Subject: life-size walking locust with recording backpack

Hello,

Our laboratory studies how locusts smell. Visitors want to see the insect with a recording backpack, but we can't take live animals to schools and open days. We need a life-size robot locust instead: wings folded, a circuit board on its back, six working legs, and a vapour sense at the head. We would take 40 a year.

It should pass for an adult, 50 to 70 mm from face to wing tips. The animal and its pack weigh about 4 g; up to 6 g without the lead is acceptable. It must walk straight ahead and back on a level bench, three feet down at a time, at 5 mm/s or more. The hind legs matter most to the look. Under control, the thighs should rise from level to at least 65 degrees, and the knees should fold to within 10 degrees of flat and open past 140. The head should turn 10 degrees either way by hand. Head, feelers and feet must stay where tweezers put them.

When solvent vapour reaches the head, we want to see a signal at the bench within ten seconds. It need not tell one smell from another.

Our bench controller supplies 3.3 V, serial lines, and outputs for small motors at 3 V and up to 0.1 A each. We will make up a light trailing cable with a socket to match your plug. The lead should reach at least 60 mm behind the backpack, and pulling it out must stop everything.

Use is indoors at 18 to 25 °C, in walks of about two minutes with rests between. Students will handle it with care. If a drive fails we want to replace it, not scrap the insect.

This is a middle-priced teaching piece. Likeness comes before the last saving, but it is not a precision instrument.

Regards,
Outreach coordinator

**Design reasoning**

**What a 4 g walker asks for**

I budget 4 g: 2.5 g of insect and 1.5 g of backpack. My piece-by-piece estimate comes nearer 4.6 g, so I size the drives for that. The weight is 4.6 × 9.81 = 45 mN. Three feet carry it, and I let any one of them take half, 23 mN.

The hard limit is room. At life size the thorax is 17.8 mm long and 8.6 mm wide. The smallest drive I can plan on is a 2 mm brushless motor with a planetary gearhead, 10.5 mm long and 0.15 g.

**Five motors, not twelve**

Each of the four walking hips must swing and lift, and each hind leg needs a hip and a knee. One motor per axis makes twelve: 1.8 g of motors and 36 phase wires in the lead. The brief only asks for straight walking, so the four walking hips can share one motor. With two for each hind leg that makes five, at 0.75 g and 15 phase wires. The price is that it cannot steer.

The shared motor turns one worm shaft with two threads. Each thread drives a ten-tooth crank wheel lying on the line between a left and a right hip. A slanted hole in each end of the wheel leads that leg's lever round a cone of 18 degrees. A plain ball hip would let the leg roll about its round lever, so the coxa ball sits on a 0.5 mm pin in a waisted slot: it swings on the pin and rocks along it, but cannot roll. The foot then follows an oval. Neighbouring legs are half a turn apart, which gives the tripods.

The middle of a sole lies about 8.4 mm out from a front hip and 9.7 mm from a middle one. At 9 mm a step is 2 × 9 × sin 18° = 5.6 mm, and there are two steps per turn. At 1.6 s a turn that is about 7 mm/s, and the motor runs at 375 of its 430 rpm. A middle sole goes 9.7 × sin 18° = 3.0 mm up and down from its mean, so lifting the body asks about 45 mN × 3.0 mm = 0.14 N mm of the cranks, before friction. The 79:1 motor gives 0.09 × 10 × 0.35 = 0.32 N mm through the worm.

**Hind legs that fold flat**

At the hind hip I use the same worm and wheel with a slower 337:1 motor: 0.3 × 10 × 0.35 = 1.05 N mm. A foot carrying 23 mN on its toe, up to 24 mm behind the hip, asks 0.55 N mm, and floor drag adds about 0.1. In walking the hip needs up to about 40 of its 60 degrees a second.

The same gear will not go into the knee. The wheel is 3.78 mm across and the knee is about 3.5 mm high. So the knee motor lies in the hollow thigh and pulls an aramid tendon. A simple lever would lose its pull near the ends of a 155 degree swing. A drum of 1.0 mm working radius keeps it constant, and a capstan winds one end in while paying the other out. The ratio is 2 × 1.0 / (0.5 + 0.08) = 3.45, and at 0.6 efficiency the knee gets 0.3 × 3.45 × 0.6 = 0.62 N mm. A foot with 23 mN on it, dragging at a friction of 0.9 some 22 mm below the knee, asks 0.46 N mm, and the toe's offset of up to 9 mm can add 0.2. Together that is 0.66 N mm, more than the rated torque; the peak is twice as high, but not for every stride. A 0.4 mm capstan would give 0.3 × 2 / 0.48 × 0.6 = 0.75 N mm; it isn't in the model yet.

The thigh is closed on its inner side by a cover, so motor, tendon and tibia can be laid in from the side. The knee motor's wires come through the hollow hip axle.

**Joints set with tweezers**

The walking knees and all ankles are tongues in forks. A silicone ring presses each tongue against one cheek. A middle foot's toe lies about 5 mm beyond its knee, which makes 0.11 N mm there. Floor drag at the same 0.9, some 8 mm below the knee, can add 0.17, so I allow 0.28, and about 0.15 at a hind ankle. I estimate that the rings hold 0.32 and 0.17. The neck is a 1.6 mm aluminium ball pressed by a ring into the lip of a gland. The feelers swivel on pegs.

**Materials at forty a year**

Moulds for this many sculpted shapes would not pay at 40 a year. I print the body, head and legs in tinted resin, with trunk walls of about 0.5 mm. Most holes for pins and journals are printed 0.02 mm small and drilled. The forewings are 0.26 mm ABS, vacuum-formed and engraved. The hindwings are flat PET film.

Worms, hip axles and the neck's ball and gland are turned from aluminium 7075. The wheels are acetal, which runs well on them. Capstans are brass and the small pins stainless steel. The walking worm's nose runs in a 0.70 mm bore that lies wholly in the right thorax half, so no glue seam crosses the bearing.

**Smell, signal and lead**

A metal-oxide sensor, 1.0 × 2.5 × 3.2 mm, fits in the face under a wax cap. Air reaches it by a slit and a mouth hole. On the backpack it would be simpler to wire, but vapour has to be sensed at the head. Silicone poisons such sensors, so the feelers' rings are FKM. The neck's ring, just behind the head's hollow, is still silicone and should change too.

Sending its analogue signal down the lead beside 15 motor phases would invite noise. A 24-bit digitiser on the 20 × 14 mm board sends serial data instead. The lead then has 15 phases, five signal lines and two supply wires: 22 enamelled wires of 0.07 mm in a 1.6 mm PVC tube. Black epoxy under the tape takes the strain. A 16-way plug under the board passes the phases to the body.

**Putting it together and getting back in**

Worms and capstans are bonded to their shafts first. Each hind leg is built in its open thigh. The walking drive goes into the right thorax half and is pushed forward into its bearing. The crank wheels follow, and the left half closes it. The hip worms screw in from behind, the hind legs go on their axles, and the walking legs enter along their levers. Abdomen, wings, shield and head come next. The backpack is tested separately, plugged on and bonded.

Shellac holds the thorax halves, abdomen, motors and thigh covers, because spirit frees it. A knee motor is reached through its cover, and a hip motor from behind once the film wings are eased apart and the abdomen is off; the new motor's wires are spliced to the old leads. The walking motor is worse: the backpack's soft bond is cut, head, shield, wings, abdomen and motor socket come off, the sealed hip pins are dug out to free the legs, and the thorax is split.

**Check against the brief**

- Length: met, 60 mm from wax cap to wing tips.
- Mass: met on the estimate of 4.6 g; to be weighed.
- Walking: about 7 mm/s without slip, and back with the motors reversed; to be tested both ways, with the hind knees' torque on the thinner capstans.
- Hind thigh: met. It rises from level to about 74 degrees, where it meets the board's rear corner.
- Hind knee: met, from 5 to 160 degrees inside, once tweezers have turned the foot back along the shin for the full fold.
- Head: met, 14 degrees either way.
- Staying put: to be tested on built joints.
- Vapour within ten seconds: to be tested.
- Supply: met at 3.3 V, with motors rated 3 V and 0.05 A and limited to 0.1 A, if the controller's motor outputs are three-phase; to be confirmed.
- Lead: met, 73 mm beyond the board's rear edge. With no cell aboard, pulling the plug stops everything.
- Two-minute walks: to be tested. The trunk motors may warm by up to 30 K in long walking, which from 25 °C would pass the controller's 50 °C cut-out. Two minutes put in 3 × 0.05 W × 120 s = 18 J, and only a trial will show how hot the seats get. They need a way out for the heat first, such as copper foil, and the knee motors, at up to 3 V × 0.05 A = 0.15 W each, need a sum of their own.
- Replacing a drive: to be tried; the walking motor is a long job.
- Price: not costed; the gearmotors have to be priced first.

The weak spots are of my own making, and stay open. Life-size limbs are delicate: under 1 N pressed sideways on the end of a shin could break it. The shins need a tougher resin or a wire core before students handle them. A broken walking leg has its hip pin sealed in resin, which must be dug out. The gearmotor ratings need confirming before ordering, above all the thrust, which reaches 0.6 × 10 × 0.35 / 1.5 = 1.4 N at a hip worm's peak.

design.py (build123d, millimetres) builds the pieces and their assembly, and ends with product, the parts list, where each made piece names the folder of its shop programs. Its other words: bodies: what moves as one, the first standing still; joins: how the copies of a body hold; joints: a tree, each at 0 in the pose drawn; stops: copies that meet at the end of a range; loops: pins that close a linkage; couples: gears, screws, belts and cables; cables: drawn only; order: each copy with the way it comes from, and how far; show: about six seconds of the product at work; yearly: how many are made in a year; spec: the ratings, loads, sizes and flows of such a product; drives: what moves each axis; balances: it walks, flies, swims or balances. Part 1 of 3:

FILE: design.py
"""Cyborg locust: a recording backpack and an odour sensor on a life-size body that walks on six legs."""
import functools
import math
from bisect import bisect
from itertools import accumulate

from build123d import *


# Body frame: x from the face to the tail, y to the insect's right, z up.
LEFT, RIGHT = -1, 1
SIDES = (LEFT, RIGHT)
WALL = 0.52
GLUE_GAP, SEAT_GAP = 0.1, 0.03  # on each side of a printed piece, and of a motor or shaft in its seat
DRILL_PLAY, SNUG = 0.05, 0.005  # a drilled hole is so much over a shank that runs, and under one that turns without play
DRILL_STOCK = 0.02  # printed holes leave this for the drill
END_PLAY, LEAD_IN = 0.05, 0.08
THROUGH = 30
RIDE_HEIGHT = 0.9

# Rows of a skin: (x, half width, bottom, top, fullness, height of the widest line)
THORAX = [(7.2, 2.4, 2.0, 11.6, 2.6, 5.6), (8.3, 2.8, 1.2, 11.7, 2.6, 5.4), (9.6, 3.1, 0.85, 11.8, 2.6, 5.2), (11, 3.4, 0.8, 11.8, 2.6, 5), (13, 4.1, 0.8, 11.6, (2.3, 3), 4.8),
          (17, 4.3, 0.8, 11.6, (2.3, 3), 4.8), (21, 4.0, 1.0, 11.4, (2.3, 2.8), 4.8), (25, 3.7, 0.9, 10.8, (2.1, 2.4), 4.6)]
DECK_Z = 10.4  # flat back under shield and wings
DOWELS, DOWEL_D, DOWEL_LENGTH = [(18.2, 1.9), (13.4, 9.3)], 0.6, 0.9  # between the two halves of the thorax
PLEURAL_SUTURES = [[(12, 9.4), (12.1, 7), (12.4, 5.4)], [(13.6, 9.4), (14.3, 7.2), (15, 5.8)], [(15.6, 8.9), (16.8, 6), (17.4, 2.2)], [(17.6, 8.4), (18.8, 7.1), (20, 6.2)]]
GROOVE_R = 0.18
HIND_COXA, HIND_COXA_SIZE, HIND_COXA_TILT, COXA_CREASES = (20.2, 3.2, 3.7), (5, 3.6), 25, (-1.3, -0.3)
COXAL_LOBE, COXAL_LOBE_SIZE = (20, 3.5, 6.0), (2.6, 1.6)
SPIGOT_LENGTH = 2.0  # it carries the three motors and the abdomen
LEAD_HOLE_Z, LEAD_HOLE_D = 7.6, 0.8

ABDOMEN = [(25, 3.7, 0.8, 8.8, 2.2, 4.2), (32, 3.3, 0.6, 8.1, 2.2, 3.8), (38, 2.9, 0.5, 7.3, 2.2, 3.5), (43, 2.3, 0.4, 6.6, 2.2, 3.2), (45.4, 1.9, 0.5, 6.2, 2.1, 3.2)]
SEGMENT_ENDS = [25, 27.8, 30.6, 33.4, 36.1, 38.7, 41.2, 43.4, 45.2]
SEGMENT_STEP, RUMP = 0.14, [(0, 0), (0.3, 0.12), (0.6, 0.4), (0.8, 1)]  # the last segment's rim rounds in: (how far on, how far in)
SIDE_FOLD = [(25.5, 3.3), (30, 3.0), (37, 2.6), (42.2, 2.3)]
SPIRACLE_Z, SPIRACLE_R, SIDE_FOLD_R = 4.6, 0.25, 0.32
# The tail: a raised plate on top, and on each side a flap, a side lobe with its cercus, and an upper and a lower valve
TAIL_PLATE = [(44.7, 0.5, 5.0, 6.0, 2, 5.4), (45.3, 1.2, 3.9, 6.65, (1.6, 2), 5.0), (46.2, 1.2, 3.7, 5.95, (1.6, 2), 4.7), (47.2, 0.8, 3.6, 5.0, (1.7, 2), 4.3), (48, 0.2, 3.8, 4.2, 2, 4.0)]
UPPER_VALVE, UPPER_VALVE_Y = [(44.9, 0.7, 1.9, 4.2, 2, 3.1), (46.6, 0.68, 2.0, 4.1, 2, 3.0), (47.8, 0.5, 2.05, 3.8, 2, 2.8), (48.4, 0.32, 2.2, 3.2, 2, 2.6), (48.9, 0.1, 2.6, 2.85, 2, 2.7)], 0.55
LOWER_VALVE, LOWER_VALVE_Y = [(44.9, 0.6, 0.9, 2.4, 2, 1.6), (45.9, 0.75, 0.5, 2.3, 2, 1.4), (46.9, 0.6, 0.8, 2.1, 2, 1.5), (47.7, 0.36, 1.35, 2.0, 2, 1.7), (48.3, 0.1, 1.8, 2.0, 2, 1.9)], 0.5
SIDE_LOBES = [((45.8, 1.05, 3.75), (4.0, 1.7), 16, 9), ((42.8, 1.75, 2.3), (2.4, 1.3), -8, 8)]  # place, size, rise and toe-in
CERCUS, CERCUS_R = [(46.2, 1.3, 4.2), (48, 0.95, 4.4)], (0.36, 0.14)
ABDOMEN_DRAIN_X, ABDOMEN_DRAIN = 35, (15.4, 3.8)

SHIELD = [(4.2, 3.9, 1, 13.4, 3.2, 5), (8, 4.0, 1, 13.3, 3.2, 5), (11, 4.6, 1, 13.3, 3.6, 5), (15, 5.1, 1, 13.3, 3.8, 5)]
SHIELD_EDGE = [(5.1, 14), (5.4, 11.5), (5.8, 9), (6.7, 6.6), (8.5, 5.5), (10.2, 5.9), (11.3, 8.6), (12, 11.2), (12.9, 12.7), (14.8, 14)]
SULCI_X, SHIELD_RIM_R = (7.2, 8.4, 9.7), 0.32
SHIELD_POST_X, SHIELD_FOOT, SHIELD_PEG, SHIELD_PEG_LENGTH, POST_CORNER = 9.6, (4, 3.4), 1.5, 0.5, 0.5

# The head is lofted upward: (z, half width, face, back, fullness behind and in front, x of the widest line)
UPRIGHT = Plane((0, 0, 0), x_dir=(0, 0, 1), z_dir=(1, 0, 0))
HEAD = [(1.9, 0.7, 4.0, 5.5, 2, 4.8), (2.4, 1.7, 3.1, 6.1, 2.3, 4.7), (3.4, 2.3, 2.5, 6.3, (3, 2.3), 4.6), (4.8, 2.8, 1.9, 6.4, (3.5, 2.3), 4.5), (6.6, 3.1, 1.4, 6.5, (4, 2.3), 4.3),
        (9, 3.0, 1.1, 6.5, (4, 2.3), 4.2), (11, 2.6, 0.9, 6.2, (3.5, 2.3), 3.9), (12.4, 1.9, 1.1, 5.3, (2.6, 2.3), 3.5), (13.1, 1.1, 1.7, 4.3, 2.2, 3.1), (13.35, 0.4, 2.5, 3.5, 2, 3)]
HEAD_ROOM = [(4.2, 1.0, 3.5, 5.3, 2, 4.4), (5.2, 2.1, 2.6, 5.7, 2.4, 4.3), (7, 2.4, 2.0, 5.8, 2.6, 4.1), (9.2, 2.1, 1.8, 5.8, 2.6, 4), (11, 1.6, 2.6, 5.6, 2.4, 4), (12, 0.7, 3.2, 4.8, 2, 4)]
CHEEK_SUTURES = [[(9.2, 3.0), (7, 2.9), (5, 3.3)], [(12, 4.8), (9, 5.0), (5.2, 5.2)]]
MOUTH_SUTURES_Z = (3.5, 4.7)
PALPS = [[(4.2, 1.7, 3.4), (4.1, 2.15, 2.5), (4.2, 2.15, 1.55), (4.7, 2.05, 0.8), (5.7, 1.6, 0.35)], [(5.2, 0.6, 2.6), (5.6, 0.7, 1.6), (6.1, 0.7, 0.9), (7, 0.6, 0.35)]]
PALP_R = (0.17, 0.24)  # each joint of a palp widens from its root to its end
BREATH_SLIT, MOUTH_X, MOUTH_D = (2.8, 0.5), 4.5, 1.1  # air reaches the sensor by the upper mouth suture and by the mouth
EYE_AT, EYE_LOOK, EYE_SIZE, EYE_SINK = (3.2, 2.2, 11.2), (-0.3, 0.93, 0.2), (3.8, 2.5), 0.15
EYE_PEG_D, EYE_PEG_LENGTH = 0.6, 0.4
NECK_AT, NECK_PLATE_D, NECK_FLANGE_D, NECK_PLATE_X = (5.5, 0, 8.8), 3.9, 4.4, (4.0, 6.4)
SENSOR, SENSOR_X, SENSOR_PADS, SENSOR_HOLE_D = (1.0, 2.5, 3.2), 2.0, (0.6, 0.6), 0.3  # Figaro TGS8100, pads forward and gas holes toward the hollow of the head
WINDOW_Z, WINDOW_LEDGE, SEAL_X = 8.1, 0.35, 1.6  # the implant's well under the wax
CAP = [(5.8, 0.4, 0.6, 1.6, 2, 1.1), (6.3, 1.4, -0.3, 2.4, 2.3, 1), (7.6, 1.8, -0.5, 2.6, 2.4, 0.9), (9.3, 1.7, -0.7, 2.6, 2.4, 0.7), (10.8, 0.9, -0.2, 2.6, 2.3, 0.7),
       (12.3, 0.9, 0.1, 2.8, 2.2, 1.2), (13.2, 0.8, 0.7, 2.8, 2, 1.7), (13.6, 0.3, 1.5, 2.2, 2, 1.9)]
IMPLANT_WIRES = {LEFT: 0.07, RIGHT: 0.1}  # the electrode bundle and the ground wire

# The folded forewings are the two flanks of one tent
TENT = [(11, 3.8, 2, 12.2, 3.2, 5.5), (14, 4.5, 2, 12.3, 3.2, 5.5), (18, 4.8, 2, 12.4, 3, 5.5), (23, 4.6, 2, 12.8, 3, 5.5), (30, 4.2, 2, 13.6, 2.8, 5.5),
        (38, 3.5, 2, 13.8, 2.8, 5.5), (47, 2.5, 2, 14.1, 3, 5.5), (54, 1.7, 2, 14.8, 3.6, 5.5), (61, 1.0, 2, 16, 4, 5.5)]
WING_ROOT_X = 11.6
WING_EDGE = [(WING_ROOT_X, 10.5), (15.7, 9.3), (20, 8.1), (24.4, 7.3), (31, 6.6), (38, 6.3), (48, 6.1), (54, 6.4), (57.3, 7.5), (59.1, 9.6), (59.3, 11.6), (58.4, 13.3), (56.5, 14.4), (53, 15.2)]
WING_SEAM, WING_THICK, WING_NOTCH, WING_NOTCH_WIDTH = 0.1, 0.26, [(19.3, 12.9), (22, 13.1)], 1.5  # the notch's middle and the centre of one end
VEINS = [[(12.6, 10.7), (21, 8.5), (32, 7.0), (44, 6.6), (53, 6.8), (57.4, 8.1)], [(12.6, 11.2), (21, 9.6), (32, 8.2), (43, 7.5), (52, 7.8), (58.3, 9.3)],
         [(15, 11.4), (22, 10.3), (32, 9.0), (43, 8.3), (51, 8.7), (58.8, 11.0)], [(24, 10.8), (33, 9.8), (43, 9.2), (51, 10.0), (58.2, 12.7)],
         [(25, 11.4), (34, 10.6), (43, 10.2), (50, 11.5), (55.8, 13.7)], [(26, 12.0), (34, 11.4), (43, 11.4), (48, 12.4), (52.4, 13.9)], [(27, 12.5), (34, 12.2), (41, 12.4), (47.5, 13.7)]]
VEIN_DEPTH, CROSS_VEIN_START, CROSS_VEIN_PITCH, CROSS_VEIN_SLANT = 0.14, 34, 2, 0.15
HINDWING, HINDWING_THICK, HINDWING_TIP_R = [(16.5, 11.6), (16.5, DECK_Z), (26, DECK_Z), (30, 9), (47, 7.8), (47, 12), (30, 12.4)], 0.1, 1.6  # folded fan
PEDESTAL_X, PEDESTAL, WING_SEAT_X, WING_SEAT = 19.3, (7.2, 3.1), 14.1, (4.2, 4.4)  # the wings are glued on these

# Drives. All five motors are of one frame: a 2 mm brushless motor on a planetary gearhead
MOTOR_D, MOTOR_LENGTH, MOTOR_SHAFT_D, MOTOR_SHAFT_LENGTH, MOTOR_STAND_OFF = 2.0, 10.5, 0.51, 0.9, 0.1
MOTOR_SHAFT_FLAT, HUB_BORE, KEY_HOLE_D, KEY_HOLE_Z = 0.15, 0.55, 0.4, 0.65  # a hub slips on its shaft; epoxy on the flat and in the cross hole keys it
FAST_MOTOR, SLOW_MOTOR = (79, 0.09, 430), (337, 0.3, 100)  # ratio, and rated mN m at rpm; the peak is twice that
# One worm and wheel serves the two cranks and the two hind hips
MODULE, TEETH, TOOTH_SHIFT, PRESSURE_ANGLE, BACKLASH, WHEEL_WIDTH = 0.3, 10, 0.3, 20, 0.02, 1.0
WORM_PITCH_D, WORM_LENGTH, WORM_HUB_D, WORM_RELIEF, WORM_NOSE, WORM_EFFICIENCY = 1.4, 2.2, 1.2, 0.7, 0.8, 0.35
WORM_D, WORM_ROOT_D, WORM_LEAD = WORM_PITCH_D + 2 * MODULE, WORM_PITCH_D - 2.5 * MODULE, math.pi * MODULE
LEAD_ANGLE = math.degrees(math.atan(MODULE / WORM_PITCH_D))
WHEEL_D, WORM_CENTRES = MODULE * (TEETH + 2 + 2 * TOOTH_SHIFT), (MODULE * TEETH + WORM_PITCH_D) / 2 + TOOTH_SHIFT * MODULE
# A crank wheel lies on the line between a pair of hips. A slanted hole in each end takes that leg's lever round a cone, so the foot steps
CRANK_Z, CRANK_CONE, CRANK_REACH, CRANK_JOURNAL_D, WALK_MOTOR_X = 3.4, 18, 1.5, 2.3, 17.6
LEVER_SPAN, CRANK_HOLE_END = (0.55, 2.25), 2.3  # from the hip's centre; the lever stands on a floor that keeps its glue out of the hip's slot
# A walking hip: the leg's ball-shaped coxa swings on a pin and rocks on it in a waisted slot, but cannot roll
COXA_BALL, COXA_R, COXA_RIM, COXA_PLAY, HIP_PIN_D, HIP_PIN_LENGTH, HIP_PLUG = 2.6, 2.0, 0.95, 0.05, 0.5, 3.5, (0.2, 0.9)
# Hips: x, y, slant of the pin, then the femur's swing from straight ahead at mid-stroke and its roll
FRONT_HIP, MIDDLE_HIP = (9.7, 2.9, 22, 74, 14), (14, 4.1, -52, 127, 33)
HIND_HIP, HIND_LEAN, HIND_REACH, HIND_COXA_R, HIND_COXA_FACE = (22.5, 3.4, 5.3), 11, 2.9, 1.9, 1.3
AXLE_D, AXLE_PRESS, AXLE_END, AXLE_FLAT, AXLE_FLAT_LENGTH, LEAD_WAY_D = 1.18, 0.03, 3.0, 0.45, 0.8, 0.5
AXLE_BORE, HIP_WHEEL_Y, HIP_MOTOR_X, TROCHANTER_D = 1.25, -1.65, 25.5, 2.2
HIP_MOTOR_BORE = MOTOR_D + DRILL_PLAY  # a closed seat, drilled so that worm and motor slide in
# Each worm's nose runs in a drilled boss. That of the walking worm belongs wholly to the right thorax half, and the left half stands clear of it
NOSE_BORE, NOSE_BOSS = WORM_ROOT_D + DRILL_PLAY, WORM_ROOT_D + 2 * WALL
WALK_BEARING_X, WALK_BEARING_CLEAR = (THORAX[0][0], FRONT_HIP[0] - WORM_LENGTH / 2 - END_PLAY), 0.3

# The neck is a ball whose ring presses it into the lip of its gland
NECK_BALL, NECK_RING, RING_SQUEEZE, GLAND = 1.6, (1.3, 0.4), 0.22, (2.75, 1.35, 0.5)  # the gland's outside, its lip's bore, and its face ahead of the ball's centre
LIP_CONE, BALL_RELIEF, SOCKET_MOUTH, BALL_FLAT_ANGLE = 118, 0.15, 0.8, 160  # the cone is a drill's point
STUD_SHANK, STUD_LENGTH = 0.6, 3.0

# Walking knees and all ankles: a tongue in a fork, on a flush pin. A silicone ring presses the tongue against one cheek, and so keeps the setting
# The rings hold 0.32 N mm at a knee and 0.17 at an ankle, and the snug pin adds to that; walking asks 0.15 and 0.1
PIN_BORE, RING_BORE, TONGUE_PLAY, FORK_CLEAR, FACE_SQUEEZE = 0.4, 0.38, 0.04, 0.07, 0.25
PIN_D = PIN_BORE + SNUG
FORK_SQUEEZE = 0.28  # the cheeks spring open by part of it
KNEE, ANKLE = (1.5, 0.7, 0.74, 0.68, 0.36, 0.4), (1.26, 0.52, 0.6, 0.43, 0.3, 0.25)  # the fork's width, its slot and the radius of its end; the tongue's radius and half its neck; the ring's cord
KNEE_RANGE, ANKLE_RANGE, HIND_ANKLE_RANGE = (-115, 140), (10, 125), (-30, 175)  # bends from straight; a knee folds either way
FRONT_FEMUR, FRONT_TIBIA, MIDDLE_FEMUR, MIDDLE_TIBIA = 9.3, 5.0, 9.6, 7.7
# Stations of a limb: (x, half width, half height, fullness); a negative x counts back from the far pin
COXA_FLARE, TROCHANTER = 66, (2.1, 0.9)  # the femur leaves its ball at that angle from its axis, and narrows to this place and radius
FEMUR_SHAPE = [(1.8, 0.85, 0.87, 2), (3.4, 0.88, 0.92, 2.1), (-3, 0.74, 0.78, 2.2), (-1.3, 0.7, 0.72, 2.5)]
TIBIA_SHAPE = [(0.3, 0.42, 0.42, 2.3), (1.2, 0.46, 0.46, 2.2), (2.4, 0.5, 0.52, 2.1), (-1.4, 0.5, 0.53, 2.2)]
HIND_TIBIA_SHAPE, ELBOW_X = [(0, 0.2, 0.15, 2.1), (0.4, 0.5, 0.42, 2.1), (1.5, 0.62, 0.54, 2.1), (4.7, 0.68, 0.68, 2.1), (12.7, 0.58, 0.54, 2.1), (-1.6, 0.54, 0.54, 2.2)], -0.7
BRISTLE_R, BRISTLE_BACK, BRISTLE_PITCH, BRISTLE = 0.2, 1.3, 0.7, (0.4, 0.36, -0.74)
# A tarsus has three joints: the padded heel, a short middle one, and the slender toe with its claws and toe pad
HEEL = [(0.3, 0.4, -0.5, 0.3, 2.2, -0.1), (1, 0.5, -0.55, 0.42, 2.2, -0.1), (1.7, 0.46, -0.5, 0.4, 2.1, -0.05), (2, 0.25, -0.25, 0.3, 2, 0)]
MIDDLE_JOINT, MIDDLE_JOINT_SIZE, TOE_AT, TOE_RISE = (2.2, 0, -0.03), (1.1, 0.9), (2.3, 0, 0.15), 8
PADS, PAD_SIZE = [(0.8, -0.4), (1.5, -0.4), (2.25, -0.33)], (1.1, 0.7)
HIND_HEEL = [(-0.5, 0.2, -1.2, -0.9, 2, -1.05), (0, 0.46, -1.4, -0.68, 2.2, -1.05), (1.2, 0.5, -1.45, -0.7, 2.2, -1.08), (2.3, 0.46, -1.5, -0.78, 2.2, -1.15), (2.7, 0.26, -1.45, -0.98, 2, -1.2)]
HIND_PADS, HIND_HEEL_ANGLE = [(0.1, -1.35), (1.05, -1.42), (2, -1.46), (3.1, -1.55)], -70
HIND_MIDDLE_JOINT, HIND_TOE_AT, HIND_TOE_RISE = (3.05, 0, -1.22), (3.3, 0, -1.15), 4
TOE = [(0.2, 0.2, -0.22, 0.22, 2, 0), (0.9, 0.24, -0.08, 0.4, 2, 0.16), (1.5, 0.32, -0.2, 0.42, 2, 0.1), (1.9, 0.2, -0.25, 0.12, 2, -0.06)]
TOE_PAD, TOE_PAD_R, CLAW, CLAW_R = (1.8, 0, -0.34), 0.28, [(1.6, 0.12, 0.1), (2.05, 0.45, -0.1), (2.1, 0.55, -0.6)], 0.14
SPURS, SPUR_R = [[(-0.9, 0.35, -0.2), (-0.3, 0.7, -0.95)], [(-0.2, 0.44, -0.3), (0.95, 0.7, -0.75)]], 0.16

HIND_FEMUR, HIND_TIBIA, TIBIA_CRANK, HEEL_RISE = 21.8, 20, 1.8, 0.25
THIGH = [(-1.2, 0.4, -0.7, 0.3, 2, -0.2), (-0.6, 1.0, -1.5, 1.0, 2.4, -0.2), (1, 1.5, -2.2, 1.5, 2.6, -0.3), (4, 1.6, -2.7, 1.9, 2.6, -0.3), (9, 1.6, -2.3, 1.8, 2.6, -0.2), (12, 1.56, -1.95, 1.6, 2.6, -0.1),
         (14, 1.35, -1.7, 1.4, 2.7, 0), (18, 1.0, -1.0, 1.2, 2.4, 0.1), (20, 1.36, -1.2, 1.45, 3, 0.1), (21.8, 1.42, -1.7, 1.75, 3.4, 0.1), (23.1, 1.38, -1.2, 1.35, 3.2, 0.1), (23.6, 1.22, -0.4, 0.6, 3, 0.1)]
THIGH_ROOM = [(1.0, 0.8, -1.5, 0.9, 3.4, -0.2), (4, 0.96, -2.1, 1.3, 2.8, -0.2), (9, 0.96, -1.7, 1.2, 2.8, -0.2), (13.6, 0.8, -1.16, 0.92, 3.4, -0.1), (15.2, 0.68, -0.92, 0.82, 3.6, 0),
              (18, 0.45, -0.5, 0.7, 3.4, 0.1), (21.2, 0.72, -1.0, 1.1, 4, 0.05)]
COVER_X, COVER_Y = 1.3, 0.2  # the inner face is a cover from the hip to the knee's tip, so the drive is laid in from the side
COVER_PEG_AT, COVER_PEG_D, COVER_PEG_LENGTH, COVER_PEG_BOSS = (4, -1.8), 0.6, 0.9, 1.3
KEELS = [[(0.4, 0.7), (4, 1.2), (9, 1.15), (14, 0.95), (18.5, 0.7)], [(0.4, -1.3), (4, -1.8), (9, -1.5), (14, -0.9), (18.5, -0.45)]]
CHEVRONS, CHEVRON_START, CHEVRON_PITCH, CHEVRON_SWEEP, CHEVRON_R, KEEL_R, CRESCENT_R = 11, 1.8, 1.2, 0.8, 0.1, 0.17, 0.25
CRESCENT = [(20.2, -0.1), (20.8, 0.8), (21.9, 1.15), (22.9, 0.7)]
HIND_SLOT, HIND_HUB, HIND_HEAD_R, HIND_HEAD_THICK, HIND_PIN_D, HIND_PIN_LENGTH = 1.7, 1.5, 1.25, 0.7, 0.6, 3
HIND_KNEE_OPEN, HIND_KNEE_FOLD = 20, 175
BRIDGE_X, LIP_X, LIP_Z = -0.6, -1.3, -1.25  # from the knee's pin: the ends of the fork's roof and floor, which are the knee's two stops
TENDON_LEVER, TENDON_D, TENDON_HOLE_D = 1.0, 0.08, 0.4
DRUM_GROOVE, DRUM_LIP_R = 0.17, 1.15
# The knee's motor lies in the femur. Its capstan winds one end of the tendon in and pays the other out, each over a guide pin
KNEE_MOTOR_AT = (12.1, 0, -0.12)
CAPSTAN_D, CAPSTAN_HUB_D, CAPSTAN_HUB, CAPSTAN_DRUM, CAPSTAN_NOSE, CAPSTAN_RIB = 0.5, 1.0, 1.1, 0.8, 0.5, 1.3
GUIDE_X, GUIDE_Z, GUIDE_LENGTH, TENDON_EFFICIENCY = 1.7, 0.62, 1.8, 0.6
GUIDE_BOSS_D, GUIDE_BOSS_Y = 1.0, 0.4  # a boss in the femur and one in its cover carry each guide pin close to the tendon
CAPSTAN_RATIO = 2 * TENDON_LEVER / (CAPSTAN_D + TENDON_D)
SPINES, SPINE_START, SPINE_PITCH, SPINE_LENGTH, SPINE_SPLAY, SPINE_RAKE, SPINE_R = 9, 7.4, 1.35, 1.15, 48, 0.5, 0.24

ANTENNA_BASE, ANTENNA_SWING, ANTENNA_LIFT, ANTENNA_ELBOW = (1.2, 1.3, 10.7), 50, 3, 30
SCAPE_PEG, SCAPE_SEAT_D, ELBOW_AT = (0.6, 1.0), 1.3, 0.28
COLLAR, COLLAR_BORE, ANTENNA_RING = (1.0, 0.4), 0.65, (0.6, 0.2)  # on the peg's end inside the head: the collar squeezes a ring, which keeps the setting; it is of FKM, as silicone would poison the gas sensor
SCAPE = [(0, 0.48), (0.5, 0.47), (0.8, 0.33), (1.1, 0.39), (1.4, 0.3)]  # (x, radius) along scape and pedicel
FEELER_LENGTH, FEELER_RADIUS, FEELER_RINGS, FEELER_D, FEELER_WAIST = 16.4, 38, 24, (0.62, 0.36), 0.85

CRANK_PHASE = -11
FRONT_POSE, MIDDLE_POSE = (122, 109), (113, 86)  # bends of knee and ankle
HIND_POSE = {LEFT: (15, 174, 168), RIGHT: (64, 145, 10)}  # the femur's pitch, and bends of knee and ankle
ANTENNA_POSE = {LEFT: 0, RIGHT: 180}

# Backpack, in the board's frame: the origin is the middle of its underside
BOARD, BOARD_AT, BOARD_SLOPE, BOARD_CORNER = (20, 14, 2.0), (13.4, 0, 14), 5, 0.5
CHIP, CHIP_AT, CHIP_STAND_OFF, CHIP_EDGE = (5.3, 10.2, 1.75), (-0.4, -1.1), 0.05, 0.12  # SSOP-28
CHIP_LEADS, CHIP_PITCH, CHIP_SPAN, CHIP_LEAD, CHIP_LEAD_Z = 14, 0.65, 7.4, (0.3, 0.15), 0.85
SOCKET, SOCKET_AT, SOCKET_PITCH, PLUG_LENGTH, PLUG_EAR, PLUG_TONGUE = (2.0, 4.2, 1.0), (-8.2, 3.6), 0.6, 0.8, 0.4, (1.5, 2.8, 0.6)  # JST XSR, four ways
TETHER_PADS_AT, TETHER_PADS, TETHER_PITCH, WIRE_D = (-1.9, 5.25), (11, 2), (0.6, 1.0), 0.07
MOTOR_PLUG_AT, MOTOR_PLUG_PITCH, MOTOR_PLUG_HEIGHT = (6, 0), 0.635, 0.8  # two rows of eight
MOTOR_SOCKET, MOTOR_TONGUE, LEAD_SLOT, LEAD_D = (2.4, 5.7, 1.8), (1.5, 5.1, 1.2), (4.8, 1.2), 0.16
PAD = [(6.6, 1.4, 12.9, 16, 3, 15.2), (7.6, 2.9, 12.2, 16, 3, 15.2), (10, 3.2, 12.4, 16, 3.5, 15.1), (12.5, 4.2, 11.7, 16, 4, 14.8), (14.6, 4.0, 11.4, 16, 4, 14.6), (17, 4.7, 10.9, 16, 4, 14.3),
       (19, 4.7, 10.6, 16, 4.5, 14.1), (21.3, 5.1, 10.0, 16, 4.5, 13.8), (22.6, 4.6, 11.0, 16, 4, 13.8), (23.3, 4.0, 11.6, 16, 3.5, 13.8)]
PAD_HOLLOW_X, PAD_HOLLOW = 15.6, (14, 5.8)  # the bead is laid as a ring round the plug
TUBE_D, TUBE_BORE, ELECTRODE_HOLE_D = 1.6, 1.2, 0.4
TUBE_Y, TUBE_Z, TUBE_TAPED_X, TUBE_SLOPE = 5.1, 4.05, (-1.4, 3.2), 6  # its height at the tape's rear edge
TUBE_PORT, TUBE_PORT_X = (2.6, 0.7), -0.2
BED, BED_Y = [(-5.4, 2), (1.5, 2), (1.5, 3.6), (-1.6, 3.6), (-5.4, 2.3)], (4.2, 6.3)
TUBE_FRONT = [(-14, 1.2, 0.1), (-12.7, 3.7, 1.6), (-10, 5, 2.82), (-5.6, 5.1, 3.2)]
TUBE_REAR = [(11, 5, 4.8), (24, 4.6, 5.3), (36, 4.2, 5.4), (48, 4, 4.7), (56, 4, 3.4), (66, 4.3, 0), (74, 4.8, -3.7), (80, 5, -5.1), (81.5, 5, -5.16), (82.3, 5, -5.16), (83, 5, -5.16)]  # down to the bench
TAPE_THICK, TAPE_RISE, TAPE_FALL, TAPE_OVERHANG, STRAP_TUCK = 0.25, 7, 52, 0.2, 1.6
TAPE_PLAN = [(-3.3, -7), (2.5, -7), (2.5, 4), (3.2, 5.4), (1.7, 7.4), (-1.4, 7.4), (-1.4, 4.6), (-3.3, 0.6)]
TAPE_FLAP_Y, TAPE_FLAP_DROP = 3.9, 0.25
TETHER_PLUG_D, TETHER_PLUG_LENGTH, TETHER_PLUG_GRIP = 4.4, 5, 1.5  # 22 ways at 0.635 pitch


# ---------------------------------------------------------------- shape helpers
def polar(r, degrees):
    return r * math.cos(math.radians(degrees)), r * math.sin(math.radians(degrees))


def sided(point, side):
    return point[0], side * point[1], *point[2:]


def even(rows, count):
    """Rows at even steps, on curves that pass through the given ones and never overshoot them."""
    flat = [(*r[:4], *(r[4] if isinstance(r[4], tuple) else (r[4], r[4])), r[5]) for r in rows]
    steps = [math.hypot(b[0] - a[0], max(abs(v - u) for u, v in zip(a[1:4], b[1:4]))) for a, b in zip(flat, flat[1:])]
    rates = [[(v - u) / h for u, v in zip(a, b)] for a, b, h in zip(flat, flat[1:], steps)]
    slopes = [rates[0], *([2 * p * q / (p + q) if p * q > 0 else 0 for p, q in zip(a, b)] for a, b in zip(rates, rates[1:])), rates[-1]]
    out = []
    for i in range(count):
        s, k = i * sum(steps) / (count - 1), 0
        while k < len(steps) - 1 and s > steps[k]:
            s, k = s - steps[k], k + 1
        t, h = s / steps[k], steps[k]
        r = [(1 + 2 * t) * (1 - t) ** 2 * a + t * (1 - t) ** 2 * h * p + t * t * (3 - 2 * t) * b + t * t * (t - 1) * h * q for a, b, p, q in zip(flat[k], flat[k + 1], slopes[k], slopes[k + 1])]
        out.append((*r[:4], (r[4], r[5]), r[6]))
    return out


def row_at(rows, x):
    fine = even(rows, 120)
    k = min(max(bisect([r[0] for r in fine], x), 1), len(fine) - 1)
    a, b = fine[k - 1], fine[k]
    t = (x - a[0]) / (b[0] - a[0])
    return tuple(u if isinstance(u, tuple) else u + t * (v - u) for u, v in zip(a, b))


def inset(rows, wall, across=None):
    return [(x, half - (across or wall), z0 + wall, z1 - wall, n, mid) for x, half, z0, z1, n, mid in rows]


def arch(x, half, high, power, mid):
    """Thirteen evenly spaced points over one half of a section, and their spacing."""
    turns = [k * math.pi / 200 for k in range(201)]
    rise = [abs(math.sin(t)) ** (2 / power) if 0 < k < 200 else 0 for k, t in enumerate(turns)]
    fine = [(x, half * math.copysign(abs(math.cos(t)) ** (2 / power), math.cos(t)), mid + high * r) for t, r in zip(turns, rise)]
    run = [0, *accumulate(math.dist(a, b) for a, b in zip(fine, fine[1:]))]
    spots = [(bisect(run, s := run[-1] * k / 12) - 1, s) for k in range(1, 12)]
    between = [tuple(a + (b - a) * (s - run[i]) / (run[i + 1] - run[i]) for a, b in zip(fine[i], fine[i + 1])) for i, s in spots]
    return [Vector(p) for p in (fine[0], *between, fine[-1])], run[-1] / 12


def outline(x, half, z0, z1, n, mid):
    edges = []
    for high, power in zip((z1 - mid, z0 - mid), n):
        points, step = arch(x, half, high, power, mid)
        ways = [Vector(0, 0, way * math.copysign(step, high)) for way in (1, -1)]
        edges.append(Edge.make_spline(points, ways, parameters=list(range(13)), scale=False))
    return Wire(edges)


def skin(rows, at=Plane.XY, count=20):
    """A smooth solid through the rows."""
    return Solid.make_loft([at * outline(*r) for r in even(rows, count)])


def on_flank(rows, x, z, side, proud=0.0):
    """The point of a skin's flank at x and z."""
    _, half, z0, z1, n, mid = row_at(rows, x)
    high, power = (z1 - mid, n[0]) if z > mid else (mid - z0, n[1])
    return Vector(x, side * (half * (1 - (abs(z - mid) / high) ** power) ** (1 / power) + proud), z)


def cord(points, r, count=9, taper=0.0, over=0.0):
    """A round bead along a smooth line; it may thin by a share toward its end, and run over both ends."""
    path, seam, rings = Edge.make_spline([Vector(p) for p in points]), Vector(0, 1, 0), []
    for t in (k / (count - 1) for k in range(count)):
        way = path % t
        seam = (seam - way * seam.dot(way)).normalized()
        rings.append(Wire.make_circle(r * (1 - taper * t), Plane(path @ t + way * over * ((t == 1) - (t == 0)), x_dir=seam, z_dir=way)))
    return Solid.make_loft(rings)


def flank_line(rows, line, side, proud, count=10):
    curve = Edge.make_spline([Vector(*p) for p in line])
    return [on_flank(rows, (curve @ (k / count)).X, (curve @ (k / count)).Y, side, proud) for k in range(count + 1)]


def spike(root, tip, r, tip_r=0.08):
    way = Vector(tip) - Vector(root)
    return Solid.make_cone(r, tip_r, way.length, Plane(root, z_dir=way))


def rod(start, end, d):
    way = Vector(end) - Vector(start)
    return Solid.make_cylinder(d / 2, way.length, Plane(start, z_dir=way))


def drilled(start, end, d):
    """A hole as it is printed, before the drill takes it to d."""
    return rod(start, end, d - DRILL_STOCK)


def lead_in(mouth, inward, d):
    """The chamfer at a drilled hole's mouth."""
    r = (d - DRILL_STOCK) / 2
    return spike(mouth, Vector(mouth) + Vector(inward) * 2 * LEAD_IN, r + LEAD_IN, r - LEAD_IN)


def along_x(start, end, d):
    return rod((start, 0, 0), (end, 0, 0), d)


def along_y(start, end, d):
    return rod((0, start, 0), (0, end, 0), d)


def post(x, size, bottom, top, gap=0.0):
    """An upright with round corners on the middle line, or the room for one."""
    with BuildPart() as upright:
        with BuildSketch(Plane((x, 0, bottom))):
            RectangleRounded(size[0] + 2 * gap, size[1] + 2 * gap, POST_CORNER + gap)
        extrude(amount=top - bottom)
    return upright.part


def egg(length, d):
    """A spheroid along x."""
    with BuildPart() as shape:
        with BuildSketch():
            Ellipse(length / 2, d / 2)
            split(bisect_by=Plane.XZ)
        revolve(axis=Axis.X)
    return shape.part


def across(y):
    """A sketch plane with x and z as drawn, at y; it extrudes toward -y."""
    return Plane.XZ.offset(-y)


def squeezed(cord_d, share=FACE_SQUEEZE):
    """The room left to a ring between two faces."""
    return cord_d * (1 - share)


def ball_along_x(r):
    return Solid.make_sphere(r).rotate(Axis.Y, 90)


# ---------------------------------------------------------------- frames
STANCE = Pos(0, 0, RIDE_HEIGHT)
BOARD_FRAME = Pos(BOARD_AT) * Rot(0, BOARD_SLOPE, 0)
MOTOR_PORT = BOARD_FRAME * Plane((*MOTOR_PLUG_AT, -MOTOR_PLUG_HEIGHT), x_dir=(0, 0, -1), z_dir=(0, -1, 0)).location
WALK_SHAFT = Pos(0, 0, CRANK_Z + WORM_CENTRES)
GUIDES = [Pos(KNEE_MOTOR_AT) * Pos(GUIDE_X, 0, up * GUIDE_Z) for up in (1, -1)]
Z_TO_Y = Rot(-90, 0, 0)


def hip_centre(hip, side):
    return Pos(hip[0], side * hip[1], CRANK_Z)


def hip_pin(hip, side):
    """z lies along the pin."""
    return hip_centre(hip, side) * Rot(0, hip[2], 0)


def crank_angle(hip, side):
    """Where a leg's lever stands, from the rear upward: at 0 the foot is foremost. Neighbours are half a turn apart."""
    return CRANK_PHASE + 180 * ((hip == MIDDLE_HIP) != (side == RIGHT))


def hip_angles(hip, side):
    """Swing about the pin and rock across it."""
    x, z = polar(math.sin(math.radians(CRANK_CONE)), crank_angle(hip, side) + hip[2])
    return side * math.degrees(math.atan2(x, math.cos(math.radians(CRANK_CONE)))), -side * math.degrees(math.asin(z))


def coxa_frame(hip, side):
    """The lever points inward along y."""
    swing, rock = hip_angles(hip, side)
    return hip_pin(hip, side) * Rot(0, 0, swing) * Rot(rock, 0, 0)


def femur_on_coxa(hip, side):
    return Rot(0, 0, 180 - side * hip[3]) * Rot(side * hip[4], 0, 0)


def hind_plane(side):
    return Pos(sided(HIND_HIP, side)) * Rot(-side * HIND_LEAN, 0, 0)


def hind_socket(side):
    """x lies along the axle, outward."""
    return hind_plane(side) * Rot(0, 0, side * 90)


def hip_shaft(side):
    """On the hind hip's worm, with x counted as on the body."""
    return hind_plane(side) * Pos(-HIND_HIP[0], side * HIP_WHEEL_Y, -WORM_CENTRES)


def antenna_seat(side):
    return Pos(sided(ANTENNA_BASE, side)) * Rot(0, 0, 180 - side * ANTENNA_SWING) * Rot(0, -ANTENNA_LIFT, 0)


def eye_seat(side):
    look = Vector(sided(EYE_LOOK, side)).normalized()
    return Plane(sided(EYE_AT, side), x_dir=Vector(0, 0, 1) - look * look.Z, z_dir=look)


# ---------------------------------------------------------------- trunk
def hind_coxa():
    """A spheroid along x, with two creases round it."""
    half, r = (size / 2 for size in HIND_COXA_SIZE)
    with BuildPart() as coxa:
        with BuildSketch():
            Ellipse(half, r)
            split(bisect_by=Plane.XZ, keep=Keep.BOTTOM)
            with Locations(*[(x, r * math.sqrt(1 - (x / half) ** 2)) for x in COXA_CREASES]):
                Circle(GROOVE_R, mode=Mode.SUBTRACT)
        revolve(axis=Axis.X)
    return coxa.part


def coxal_rim():
    """The boss round a walking hip, about y: round behind the ball, and a low rim outside."""
    with BuildPart() as rim:
        with BuildSketch():
            with BuildLine():
                CenterArc((0, 0), COXA_R, -90, 90)
                Spline((COXA_R, 0), (0.7 * COXA_R, 0.7 * COXA_RIM), (0, COXA_RIM), tangents=((0, 1), (-1, 0)))
                Line((0, COXA_RIM), (0, -COXA_R))
            make_face()
        revolve(axis=Axis.Y)
    return rim.part


def pin_mouth():
    (depth, d), floor, r = HIP_PLUG, -HIP_PIN_LENGTH / 2 - END_PLAY, (HIP_PIN_D + DRILL_PLAY) / 2
    return spike((0, 0, floor), (0, 0, floor - 2 * depth), r, d - r)


def spigot():
    rear = THORAX[-1][0]
    rows = inset([row_at(ABDOMEN, x) for x in (rear, rear + SPIGOT_LENGTH)], WALL + SEGMENT_STEP / 2 + GLUE_GAP / 2)
    return skin(rows, count=2).split(Plane.XY.offset(LEAD_HOLE_Z), Keep.BOTTOM)


def worm_room(centre, motor_x, seat_d):
    """Along x: room for a worm's thread and hub, and the seat of its motor."""
    front = centre - WORM_LENGTH / 2 - END_PLAY
    return [along_x(front, motor_x - GLUE_GAP * 4, WORM_D + 2 * GLUE_GAP), along_x(motor_x - WALL, motor_x + MOTOR_LENGTH, seat_d)]


def wheel_room():
    return along_y(-WHEEL_WIDTH / 2 - END_PLAY, WHEEL_WIDTH / 2 + END_PLAY, WHEEL_D + 2 * FORK_CLEAR)

@functools.cache
def thorax_blank():
    """What both halves share, drawn as the right one. Its bearings and seats open on the middle plane, so the drive is laid in."""
    front, rear = THORAX[0][0], THORAX[-1][0]
    hips, cheek, socket = (FRONT_HIP, MIDDLE_HIP), WHEEL_WIDTH / 2 + END_PLAY, hind_socket(RIGHT)
    hip_nose, stud_end = HIND_HIP[0] - WORM_LENGTH / 2 - END_PLAY, NECK_AT[0] + STUD_LENGTH
    with BuildPart() as room:
        add(skin(inset(THORAX, WALL)))
        with Locations((front + WALL, 0, DECK_Z - WALL)):
            Box(rear - front - 2 * WALL, THROUGH, THROUGH, align=(Align.MIN, Align.CENTER, Align.MAX), mode=Mode.INTERSECT)
        # bearings of the crank wheels, the hind axle and its worm's nose
        for hip in hips:
            add(Pos(hip[0], 0, CRANK_Z) * along_y(cheek, hip[1], CRANK_JOURNAL_D + 2 * WALL), mode=Mode.SUBTRACT)
            add(hip_pin(hip, RIGHT) * coxal_rim(), mode=Mode.SUBTRACT)
        add(socket * along_x(HIP_WHEEL_Y + cheek, HIND_COXA_FACE, AXLE_BORE + 2 * WALL), mode=Mode.SUBTRACT)
        with BuildSketch(Plane(hip_shaft(RIGHT) * Plane.YZ.offset(hip_nose).location)):
            with Locations((0, -NOSE_BOSS)):
                SlotCenterToCenter(2 * NOSE_BOSS, NOSE_BOSS, rotation=90)
        extrude(amount=-WORM_NOSE, mode=Mode.SUBTRACT)
        # saddle of the walking motor on its strut, and bosses for the neck stud and the dowels
        add(WALK_SHAFT * along_x(WALK_MOTOR_X, WALK_MOTOR_X + 2.5 * WALL, MOTOR_D + 2 * (WALL + SEAT_GAP)), mode=Mode.SUBTRACT)
        add(WALK_SHAFT * Pos(WALK_MOTOR_X + 1.25 * WALL, 0, 0) * along_y(0, THROUGH, 2 * WALL), mode=Mode.SUBTRACT)
        add(Pos(0, 0, NECK_AT[2]) * along_x(front, stud_end + WALL, STUD_SHANK + 2 * WALL), mode=Mode.SUBTRACT)
        add([Pos(x, 0, z) * along_y(-1, DOWEL_LENGTH + GLUE_GAP, DOWEL_D + 2 * WALL) for x, z in DOWELS], mode=Mode.SUBTRACT)
    with BuildPart() as thorax:
        add(skin(THORAX))
        split(bisect_by=Plane.XY.offset(DECK_Z), keep=Keep.BOTTOM)
        add([cord(flank_line(THORAX, line, RIGHT, 0.06), GROOVE_R) for line in PLEURAL_SUTURES], mode=Mode.SUBTRACT)
        add(Pos(HIND_COXA) * Rot(0, -HIND_COXA_TILT, 0) * Rot(180, 0, 0) * hind_coxa())
        add(Pos(COXAL_LOBE) * Rot(0, -HIND_COXA_TILT, 0) * Rot(180, 0, 0) * egg(*COXAL_LOBE_SIZE))
        add(socket * (ball_along_x(HIND_COXA_R) & along_x(-HIND_COXA_R, HIND_COXA_FACE, THROUGH)))
        add([hip_pin(hip, RIGHT) * coxal_rim() for hip in hips])
        add(spigot())
        add(room.part, mode=Mode.SUBTRACT)
        # the wings' seat, on a pedestal that holds the motor socket over a slot for its leads
        seat = post(WING_SEAT_X, WING_SEAT, DECK_Z, THROUGH) - skin(inset(TENT, WING_THICK + SEAT_GAP + WALL))
        add((post(PEDESTAL_X, PEDESTAL, DECK_Z - 1.6 * WALL, THROUGH) + seat) & skin(inset(TENT, WING_THICK + SEAT_GAP)))
        with BuildSketch(Plane(MOTOR_PORT * Plane.YZ.location)):
            Rectangle(*(size + GLUE_GAP for size in MOTOR_SOCKET[1:]))
        extrude(amount=MOTOR_SOCKET[0], both=True, mode=Mode.SUBTRACT)
        with BuildSketch(Plane(MOTOR_PORT * Plane.YZ.location)):
            SlotOverall(*LEAD_SLOT)
        extrude(amount=MOTOR_SOCKET[0] + 3 * WALL, mode=Mode.SUBTRACT)
        add(post(SHIELD_POST_X, (SHIELD_PEG, SHIELD_PEG), DECK_Z - WALL - GLUE_GAP, DECK_Z, GLUE_GAP), mode=Mode.SUBTRACT)
        # bores of the drive
        for hip in hips:
            add(Pos(hip[0], 0, CRANK_Z) * wheel_room(), mode=Mode.SUBTRACT)
            add(Pos(hip[0], 0, CRANK_Z) * drilled((0, 0, 0), (0, hip[1], 0), CRANK_JOURNAL_D + DRILL_PLAY), mode=Mode.SUBTRACT)
        add(hind_plane(RIGHT) * Pos(0, HIP_WHEEL_Y - WHEEL_WIDTH, 0) * along_y(-WHEEL_WIDTH - cheek, WHEEL_WIDTH + cheek, WHEEL_D + GLUE_GAP), mode=Mode.SUBTRACT)
        add(socket * drilled((HIP_WHEEL_Y, 0, 0), (AXLE_END, 0, 0), AXLE_BORE), mode=Mode.SUBTRACT)
        add(socket * along_x(HIND_COXA_FACE, AXLE_END, 2 * HIND_COXA_R), mode=Mode.SUBTRACT)
        for bore in worm_room(FRONT_HIP[0], WALK_MOTOR_X, MOTOR_D + 2 * SEAT_GAP):
            add(WALK_SHAFT * bore, mode=Mode.SUBTRACT)
        for bore in (drilled((hip_nose - WORM_NOSE, 0, 0), (hip_nose, 0, 0), NOSE_BORE), *worm_room(HIND_HIP[0], HIP_MOTOR_X, HIP_MOTOR_BORE - DRILL_STOCK)):
            add(hip_shaft(RIGHT) * bore, mode=Mode.SUBTRACT)
        add(Pos(0, 0, LEAD_HOLE_Z) * along_x(rear - 2 * WALL, THROUGH, LEAD_HOLE_D), mode=Mode.SUBTRACT)
        add(Pos(0, 0, NECK_AT[2]) * along_x(NECK_AT[0], stud_end, STUD_SHANK + 2 * SEAT_GAP), mode=Mode.SUBTRACT)
        split(bisect_by=Plane.XZ, keep=Keep.BOTTOM)
    return thorax.part


def thorax_half(side):
    ball, neck = COXA_BALL / 2 + COXA_PLAY, COXA_BALL / 2 + COXA_PLAY / 2
    with BuildPart() as thorax:
        add(thorax_blank() if side == RIGHT else thorax_blank().mirror(Plane.XZ))
        # each socket opens along its lever, and is relieved for the femur's sweep
        for hip in (FRONT_HIP, MIDDLE_HIP):
            with BuildSketch(Plane(coxa_frame(hip, side) * Rot(0, 0, side * 90))):
                with Locations((COXA_R / 2, 0)):
                    SlotCenterToCenter(COXA_R, 2 * ball)
                split(bisect_by=Plane.XZ)
            revolve(axis=Axis(coxa_frame(hip, side) * Z_TO_Y), mode=Mode.SUBTRACT)
            add(hip_pin(hip, side) * femur_on_coxa(hip, side) * spike((0, 0, 0), (2 * COXA_R, 0, 0), neck, neck + 2 * COXA_R * math.tan(math.radians(CRANK_CONE / 2))), mode=Mode.SUBTRACT)
            add(hip_pin(hip, side) * drilled((0, 0, -COXA_R - WALL), (0, 0, HIP_PIN_LENGTH / 2 + END_PLAY), HIP_PIN_D + DRILL_PLAY), mode=Mode.SUBTRACT)
            add(hip_pin(hip, side) * pin_mouth(), mode=Mode.SUBTRACT)
        # the walking worm's bearing: drilled through from the front, with a lead-in behind, and relieved for the crank wheel
        front, mouth = ((x, 0, 0) for x in WALK_BEARING_X)
        if side == RIGHT:
            add(WALK_SHAFT * rod(front, mouth, NOSE_BOSS) - hip_centre(FRONT_HIP, 0) * wheel_room())
            add(WALK_SHAFT * drilled(front, mouth, NOSE_BORE), mode=Mode.SUBTRACT)
            add(WALK_SHAFT * lead_in(mouth, (-1, 0, 0), NOSE_BORE), mode=Mode.SUBTRACT)
        else:
            add(WALK_SHAFT * rod(front, mouth, NOSE_BOSS + 2 * WALK_BEARING_CLEAR), mode=Mode.SUBTRACT)
        for x, z in DOWELS:
            if side == LEFT:
                add(Pos(x, 0, z) * spike((0, 0, 0), (0, DOWEL_LENGTH, 0), DOWEL_D / 2, DOWEL_D / 2 - LEAD_IN))
            else:
                add(Pos(x, 0, z) * along_y(0, DOWEL_LENGTH + GLUE_GAP, DOWEL_D + 2 * SEAT_GAP), mode=Mode.SUBTRACT)
    return thorax.part


def make_left_thorax_half():
    return thorax_half(LEFT)


def make_right_thorax_half():
    return thorax_half(RIGHT)


def make_abdomen():
    spans = list(zip(SEGMENT_ENDS, SEGMENT_ENDS[1:]))
    with BuildPart() as abdomen:
        # each segment slips under the rim of the one before
        for start, end in spans:
            add(skin([inset([row_at(ABDOMEN, start + (end - start) * k / 4)], SEGMENT_STEP * (1 - k / 4))[0] for k in range(5)], count=7))
        last = row_at(ABDOMEN, SEGMENT_ENDS[-1])
        add(skin([inset([(last[0] + on, *last[1:])], inward)[0] for on, inward in RUMP], count=7))
        add([cord(flank_line(ABDOMEN, SIDE_FOLD, side, -0.15), SIDE_FOLD_R) for side in SIDES])
        add(skin(TAIL_PLATE, count=14))
        for side in SIDES:
            add(Pos(0, side * UPPER_VALVE_Y, 0) * skin(UPPER_VALVE, count=12))
            add(Pos(0, side * LOWER_VALVE_Y, 0) * skin(LOWER_VALVE, count=12))
            for at, size, rise, toe_in in SIDE_LOBES:
                add(Pos(sided(at, side)) * Rot(0, -rise, -side * toe_in) * Rot(90 + 90 * side, 0, 0) * egg(*size))
            add(spike(*(sided(p, side) for p in CERCUS), *CERCUS_R))
        with Locations(*[on_flank(ABDOMEN, (start + end) / 2, SPIRACLE_Z, side) for start, end in spans[:-1] for side in SIDES]):
            Sphere(SPIRACLE_R, rotation=(90, 0, 0), mode=Mode.SUBTRACT)
        # it slides over the three motors onto the spigot; a slot under the wings drains and lightens it, and lets their heat out
        add(skin(inset([row_at(ABDOMEN, x) for x in (*SEGMENT_ENDS[:-1], SEGMENT_ENDS[-1] - WALL)], WALL + SEGMENT_STEP / 2)), mode=Mode.SUBTRACT)
        with BuildSketch(Plane((ABDOMEN_DRAIN_X, 0, SPIRACLE_Z))):
            SlotOverall(*ABDOMEN_DRAIN)
        extrude(amount=THROUGH, mode=Mode.SUBTRACT)
    return abdomen.part


def make_neck_shield():
    with BuildPart() as shield:
        add(skin(SHIELD))
        for x in SULCI_X:
            _, half, _, top, n, mid = row_at(SHIELD, x)
            add(cord(arch(x, half + 0.05, top - mid + 0.05, n[0], mid)[0], GROOVE_R, 21), mode=Mode.SUBTRACT)
        add(skin(inset(SHIELD, WALL)), mode=Mode.SUBTRACT)
        with BuildSketch(Plane.XZ):
            with BuildLine():
                Spline(*SHIELD_EDGE)
                Line(SHIELD_EDGE[-1], SHIELD_EDGE[0])
            make_face()
        extrude(amount=THROUGH, both=True, mode=Mode.INTERSECT)
        add([cord(flank_line(SHIELD, SHIELD_EDGE[1:-2], side, -0.16, 16), SHIELD_RIM_R, 21) for side in SIDES])
        # square post with a foot, which seat it on the thorax
        add(post(SHIELD_POST_X, (SHIELD_PEG, SHIELD_PEG), DECK_Z - SHIELD_PEG_LENGTH, SHIELD[1][3] - WALL + 0.15))
        add(post(SHIELD_POST_X, SHIELD_FOOT, DECK_Z, DECK_Z + WALL))
    return shield.part


def wing_veins():
    """The long veins and the cross veins between them, each as its points (x, z)."""
    veins = [[(p.X, p.Z) for p in flank_line(TENT, line, RIGHT, 0, 24)] for line in VEINS]

    def beside(vein, x, rise):
        (x0, z0), (x1, z1) = vein[(k := bisect(vein, (x, 0))) - 1:k + 1]
        return x, rise + z0 + (z1 - z0) * (x - x0) / (x1 - x0)

    gap = 1.4 * VEIN_DEPTH
    return veins + [[beside(lower, x + k % 2 * CROSS_VEIN_PITCH / 2, gap), beside(upper, x + k % 2 * CROSS_VEIN_PITCH / 2 - CROSS_VEIN_SLANT, -gap)]
                    for k, (lower, upper) in enumerate(zip(veins, veins[1:])) for x in range(CROSS_VEIN_START, int(min(lower[-1][0], upper[-1][0]) - 1), CROSS_VEIN_PITCH)]


def vein_groove(line):
    """The track of a 60 degree graver."""
    sections, (half, high) = [], polar(4 * VEIN_DEPTH, 60)
    for k, (x, z) in enumerate(line):
        (x0, z0), (x1, z1) = line[max(k - 1, 0)], line[min(k + 1, len(line) - 1)]
        tip, aside = on_flank(TENT, x, z, RIGHT, -VEIN_DEPTH), Vector(z0 - z1, 0, x1 - x0).normalized() * half
        sections.append(Wire.make_polygon([tip, tip + aside + (0, high, 0), tip - aside + (0, high, 0)]))
    return Solid.make_loft(sections)


@functools.cache
def make_right_forewing():
    with BuildPart() as wing:
        add(skin(TENT))
        add(skin(inset(TENT, WING_THICK)), mode=Mode.SUBTRACT)
        with BuildSketch(across(WING_SEAM)):
            with BuildLine():
                Spline(*WING_EDGE)
                Polyline(WING_EDGE[-1], (WING_ROOT_X, WING_EDGE[-1][1]), WING_EDGE[0])
            make_face()
            # the notch round the motor socket
            SlotCenterPoint(*WING_NOTCH, WING_NOTCH_WIDTH, mode=Mode.SUBTRACT)
        extrude(amount=-THROUGH, mode=Mode.INTERSECT)
        # formed film takes no fine ribs, so the veins are engraved
        add([vein_groove(line) for line in wing_veins()], mode=Mode.SUBTRACT)
    return wing.part


def make_left_forewing():
    return mirror(make_right_forewing(), Plane.XZ)


def make_hindwing():
    """Flat, as it is cut from film."""
    with BuildPart() as wing:
        with BuildSketch() as fan:
            Polygon(*HINDWING, align=None)
            fillet(fan.vertices().sort_by(Axis.X)[-2:], HINDWING_TIP_R)
        extrude(amount=HINDWING_THICK)
    return wing.part


# ---------------------------------------------------------------- head and implant
def window_block(x0, x1, margin=GLUE_GAP / 2):
    width, height = (size + 2 * margin for size in SENSOR[1:])
    return Solid.make_box(x1 - x0, width, height, Plane((x0, -width / 2, WINDOW_Z - height / 2)))


def sensor_pad(side):
    return Vector(SENSOR_X, side * SENSOR_PADS[0], WINDOW_Z + SENSOR_PADS[1])


def implant_wires():
    """Seal and wax set round them."""
    return [rod(sensor_pad(side), sensor_pad(side) - (THROUGH, 0, 0), d) for side, d in IMPLANT_WIRES.items()]


def palp(points):
    """Club-shaped joints, each rooted in the end of the one before; the last runs out to a point."""
    root, end = PALP_R
    with BuildPart() as joints:
        for a, b in zip(points, points[1:]):
            length = math.dist(a, b)
            flank = [(root, -root), (end, length - end), (root, length + root / 2)] if b != points[-1] else [(root, -root), (end, 0.55 * length), (root / 2, length)]
            frame = Plane(a, z_dir=Vector(b) - Vector(a)).location
            with BuildSketch(Plane(frame * Plane.XZ.location)):
                Polygon((0, flank[0][1]), *flank, (0, flank[-1][1]), align=None)
            revolve(axis=Axis(frame))
    return joints.part


def make_head():
    with BuildPart() as head:
        add(skin(HEAD, UPRIGHT, 26))
        add([UPRIGHT * cord(flank_line(HEAD, line, side, 0.05), GROOVE_R) for line in CHEEK_SUTURES for side in SIDES], mode=Mode.SUBTRACT)
        for z in MOUTH_SUTURES_Z:
            _, half, face, _, n, mid = row_at(HEAD, z)
            add(UPRIGHT * cord(arch(z, half + 0.04, face - mid - 0.04, n[1], mid)[0][1:-1], GROOVE_R), mode=Mode.SUBTRACT)
        add(skin(HEAD_ROOM, UPRIGHT) - window_block(0, SENSOR_X + SENSOR[0] + WALL, WALL), mode=Mode.SUBTRACT)
        for side in SIDES:
            add([palp([sided(p, side) for p in line]) for line in PALPS])
            add(antenna_seat(side) * along_x(-WALL, 0, SCAPE_SEAT_D))
            add(antenna_seat(side) * spike((0, 0, 0), (2, 0, 0), SCAPE_SEAT_D / 2, SCAPE_SEAT_D), mode=Mode.SUBTRACT)
            add(antenna_seat(side) * drilled((0, 0, 0), (-SCAPE_PEG[1] - GLUE_GAP, 0, 0), SCAPE_PEG[0]), mode=Mode.SUBTRACT)
            add(antenna_seat(side) * along_x(COLLAR[1] + squeezed(ANTENNA_RING[1]) - SCAPE_PEG[1], -SCAPE_PEG[1] - WALL, COLLAR[0] + GLUE_GAP), mode=Mode.SUBTRACT)
            with BuildSketch(eye_seat(side)):
                Ellipse(EYE_SIZE[0] / 2 + GLUE_GAP, EYE_SIZE[1] / 2 + GLUE_GAP)
            extrude(amount=EYE_SIZE[1], mode=Mode.SUBTRACT)
            with Locations(eye_seat(side)):
                Hole(EYE_PEG_D / 2 + GLUE_GAP, EYE_PEG_LENGTH + WALL)
        # the collars' way in from the neck
        with BuildSketch(Plane.YZ.offset(SEAL_X)):
            with Locations((0, ANTENNA_BASE[2] - END_PLAY)):
                SlotCenterToCenter(COLLAR[0] - 2 * GLUE_GAP, COLLAR[0] + 2 * GLUE_GAP)
        extrude(amount=NECK_AT[0] - SEAL_X - WALL, mode=Mode.SUBTRACT)
        # the sensor's well with its ledge, and the two ways for air
        add([window_block(0, SENSOR_X + SENSOR[0]), window_block(SENSOR_X, NECK_PLATE_X[0], -WINDOW_LEDGE)], mode=Mode.SUBTRACT)
        with BuildSketch(Plane.YZ):
            with Locations((0, MOUTH_SUTURES_Z[1] + BREATH_SLIT[1] / 2)):
                SlotOverall(*BREATH_SLIT)
        extrude(amount=MOUTH_X, mode=Mode.SUBTRACT)
        add(rod((MOUTH_X, 0, HEAD[0][0] - GLUE_GAP), (MOUTH_X, 0, HEAD_ROOM[1][0]), MOUTH_D), mode=Mode.SUBTRACT)
        add(rod((NECK_PLATE_X[0] - GLUE_GAP, 0, NECK_AT[2]), (THROUGH, 0, NECK_AT[2]), NECK_PLATE_D + 2 * GLUE_GAP), mode=Mode.SUBTRACT)
        add(rod((NECK_PLATE_X[1] - WALL, 0, NECK_AT[2]), (THROUGH, 0, NECK_AT[2]), NECK_FLANGE_D + 2 * GLUE_GAP), mode=Mode.SUBTRACT)
    return head.part


def ring_offset():
    """How far behind the neck ball's centre its ring lies, so that the ball squeezes it."""
    bore, cord_d = NECK_RING
    return math.sqrt((NECK_BALL / 2 + cord_d * (0.5 - RING_SQUEEZE)) ** 2 - ((bore + cord_d) / 2) ** 2)


def gland_sizes():
    """Bore for the ring, outside diameter, lip's bore, and where skirt and face lie from the ball's centre."""
    (bore, cord_d), (outside, lip, face) = NECK_RING, GLAND
    return bore + 2 * cord_d, outside, lip, -round(ring_offset() + cord_d / 2, 2), face


def lip_back(d):
    """Where the back of the lip lies at that diameter; the ball rides on its inner edge."""
    return math.sqrt(NECK_BALL ** 2 - GLAND[1] ** 2) / 2 + (GLAND[1] - d) / 2 / math.tan(math.radians(LIP_CONE / 2))


def make_neck():
    """The plug that closes the back of the head and holds the neck's socket."""
    inner, outer = (x - NECK_AT[0] for x in NECK_PLATE_X)
    dish, pocket, floor = NECK_BALL / 2 + BALL_RELIEF, GLAND[0] / 2 + GLUE_GAP, gland_sizes()[3]
    with BuildPart() as neck:
        add(rod((inner, 0, 0), (outer, 0, 0), NECK_PLATE_D))
        chamfer(neck.edges().sort_by(Axis.X)[0], WALL / 2)
        add(rod((outer - WALL, 0, 0), (outer, 0, 0), NECK_FLANGE_D))
        # mouth, pocket for the gland, and the dish behind the ball
        with BuildSketch():
            with BuildLine():
                edge = (floor, math.sqrt(dish ** 2 - floor ** 2))
                Polyline((-dish, 0), (outer, 0), (outer, pocket + outer - SOCKET_MOUTH), (SOCKET_MOUTH, pocket), (floor, pocket), edge)
                ThreePointArc(edge, polar(dish, BALL_FLAT_ANGLE), (-dish, 0))
            make_face()
        revolve(axis=Axis.X, mode=Mode.SUBTRACT)
    return neck.part
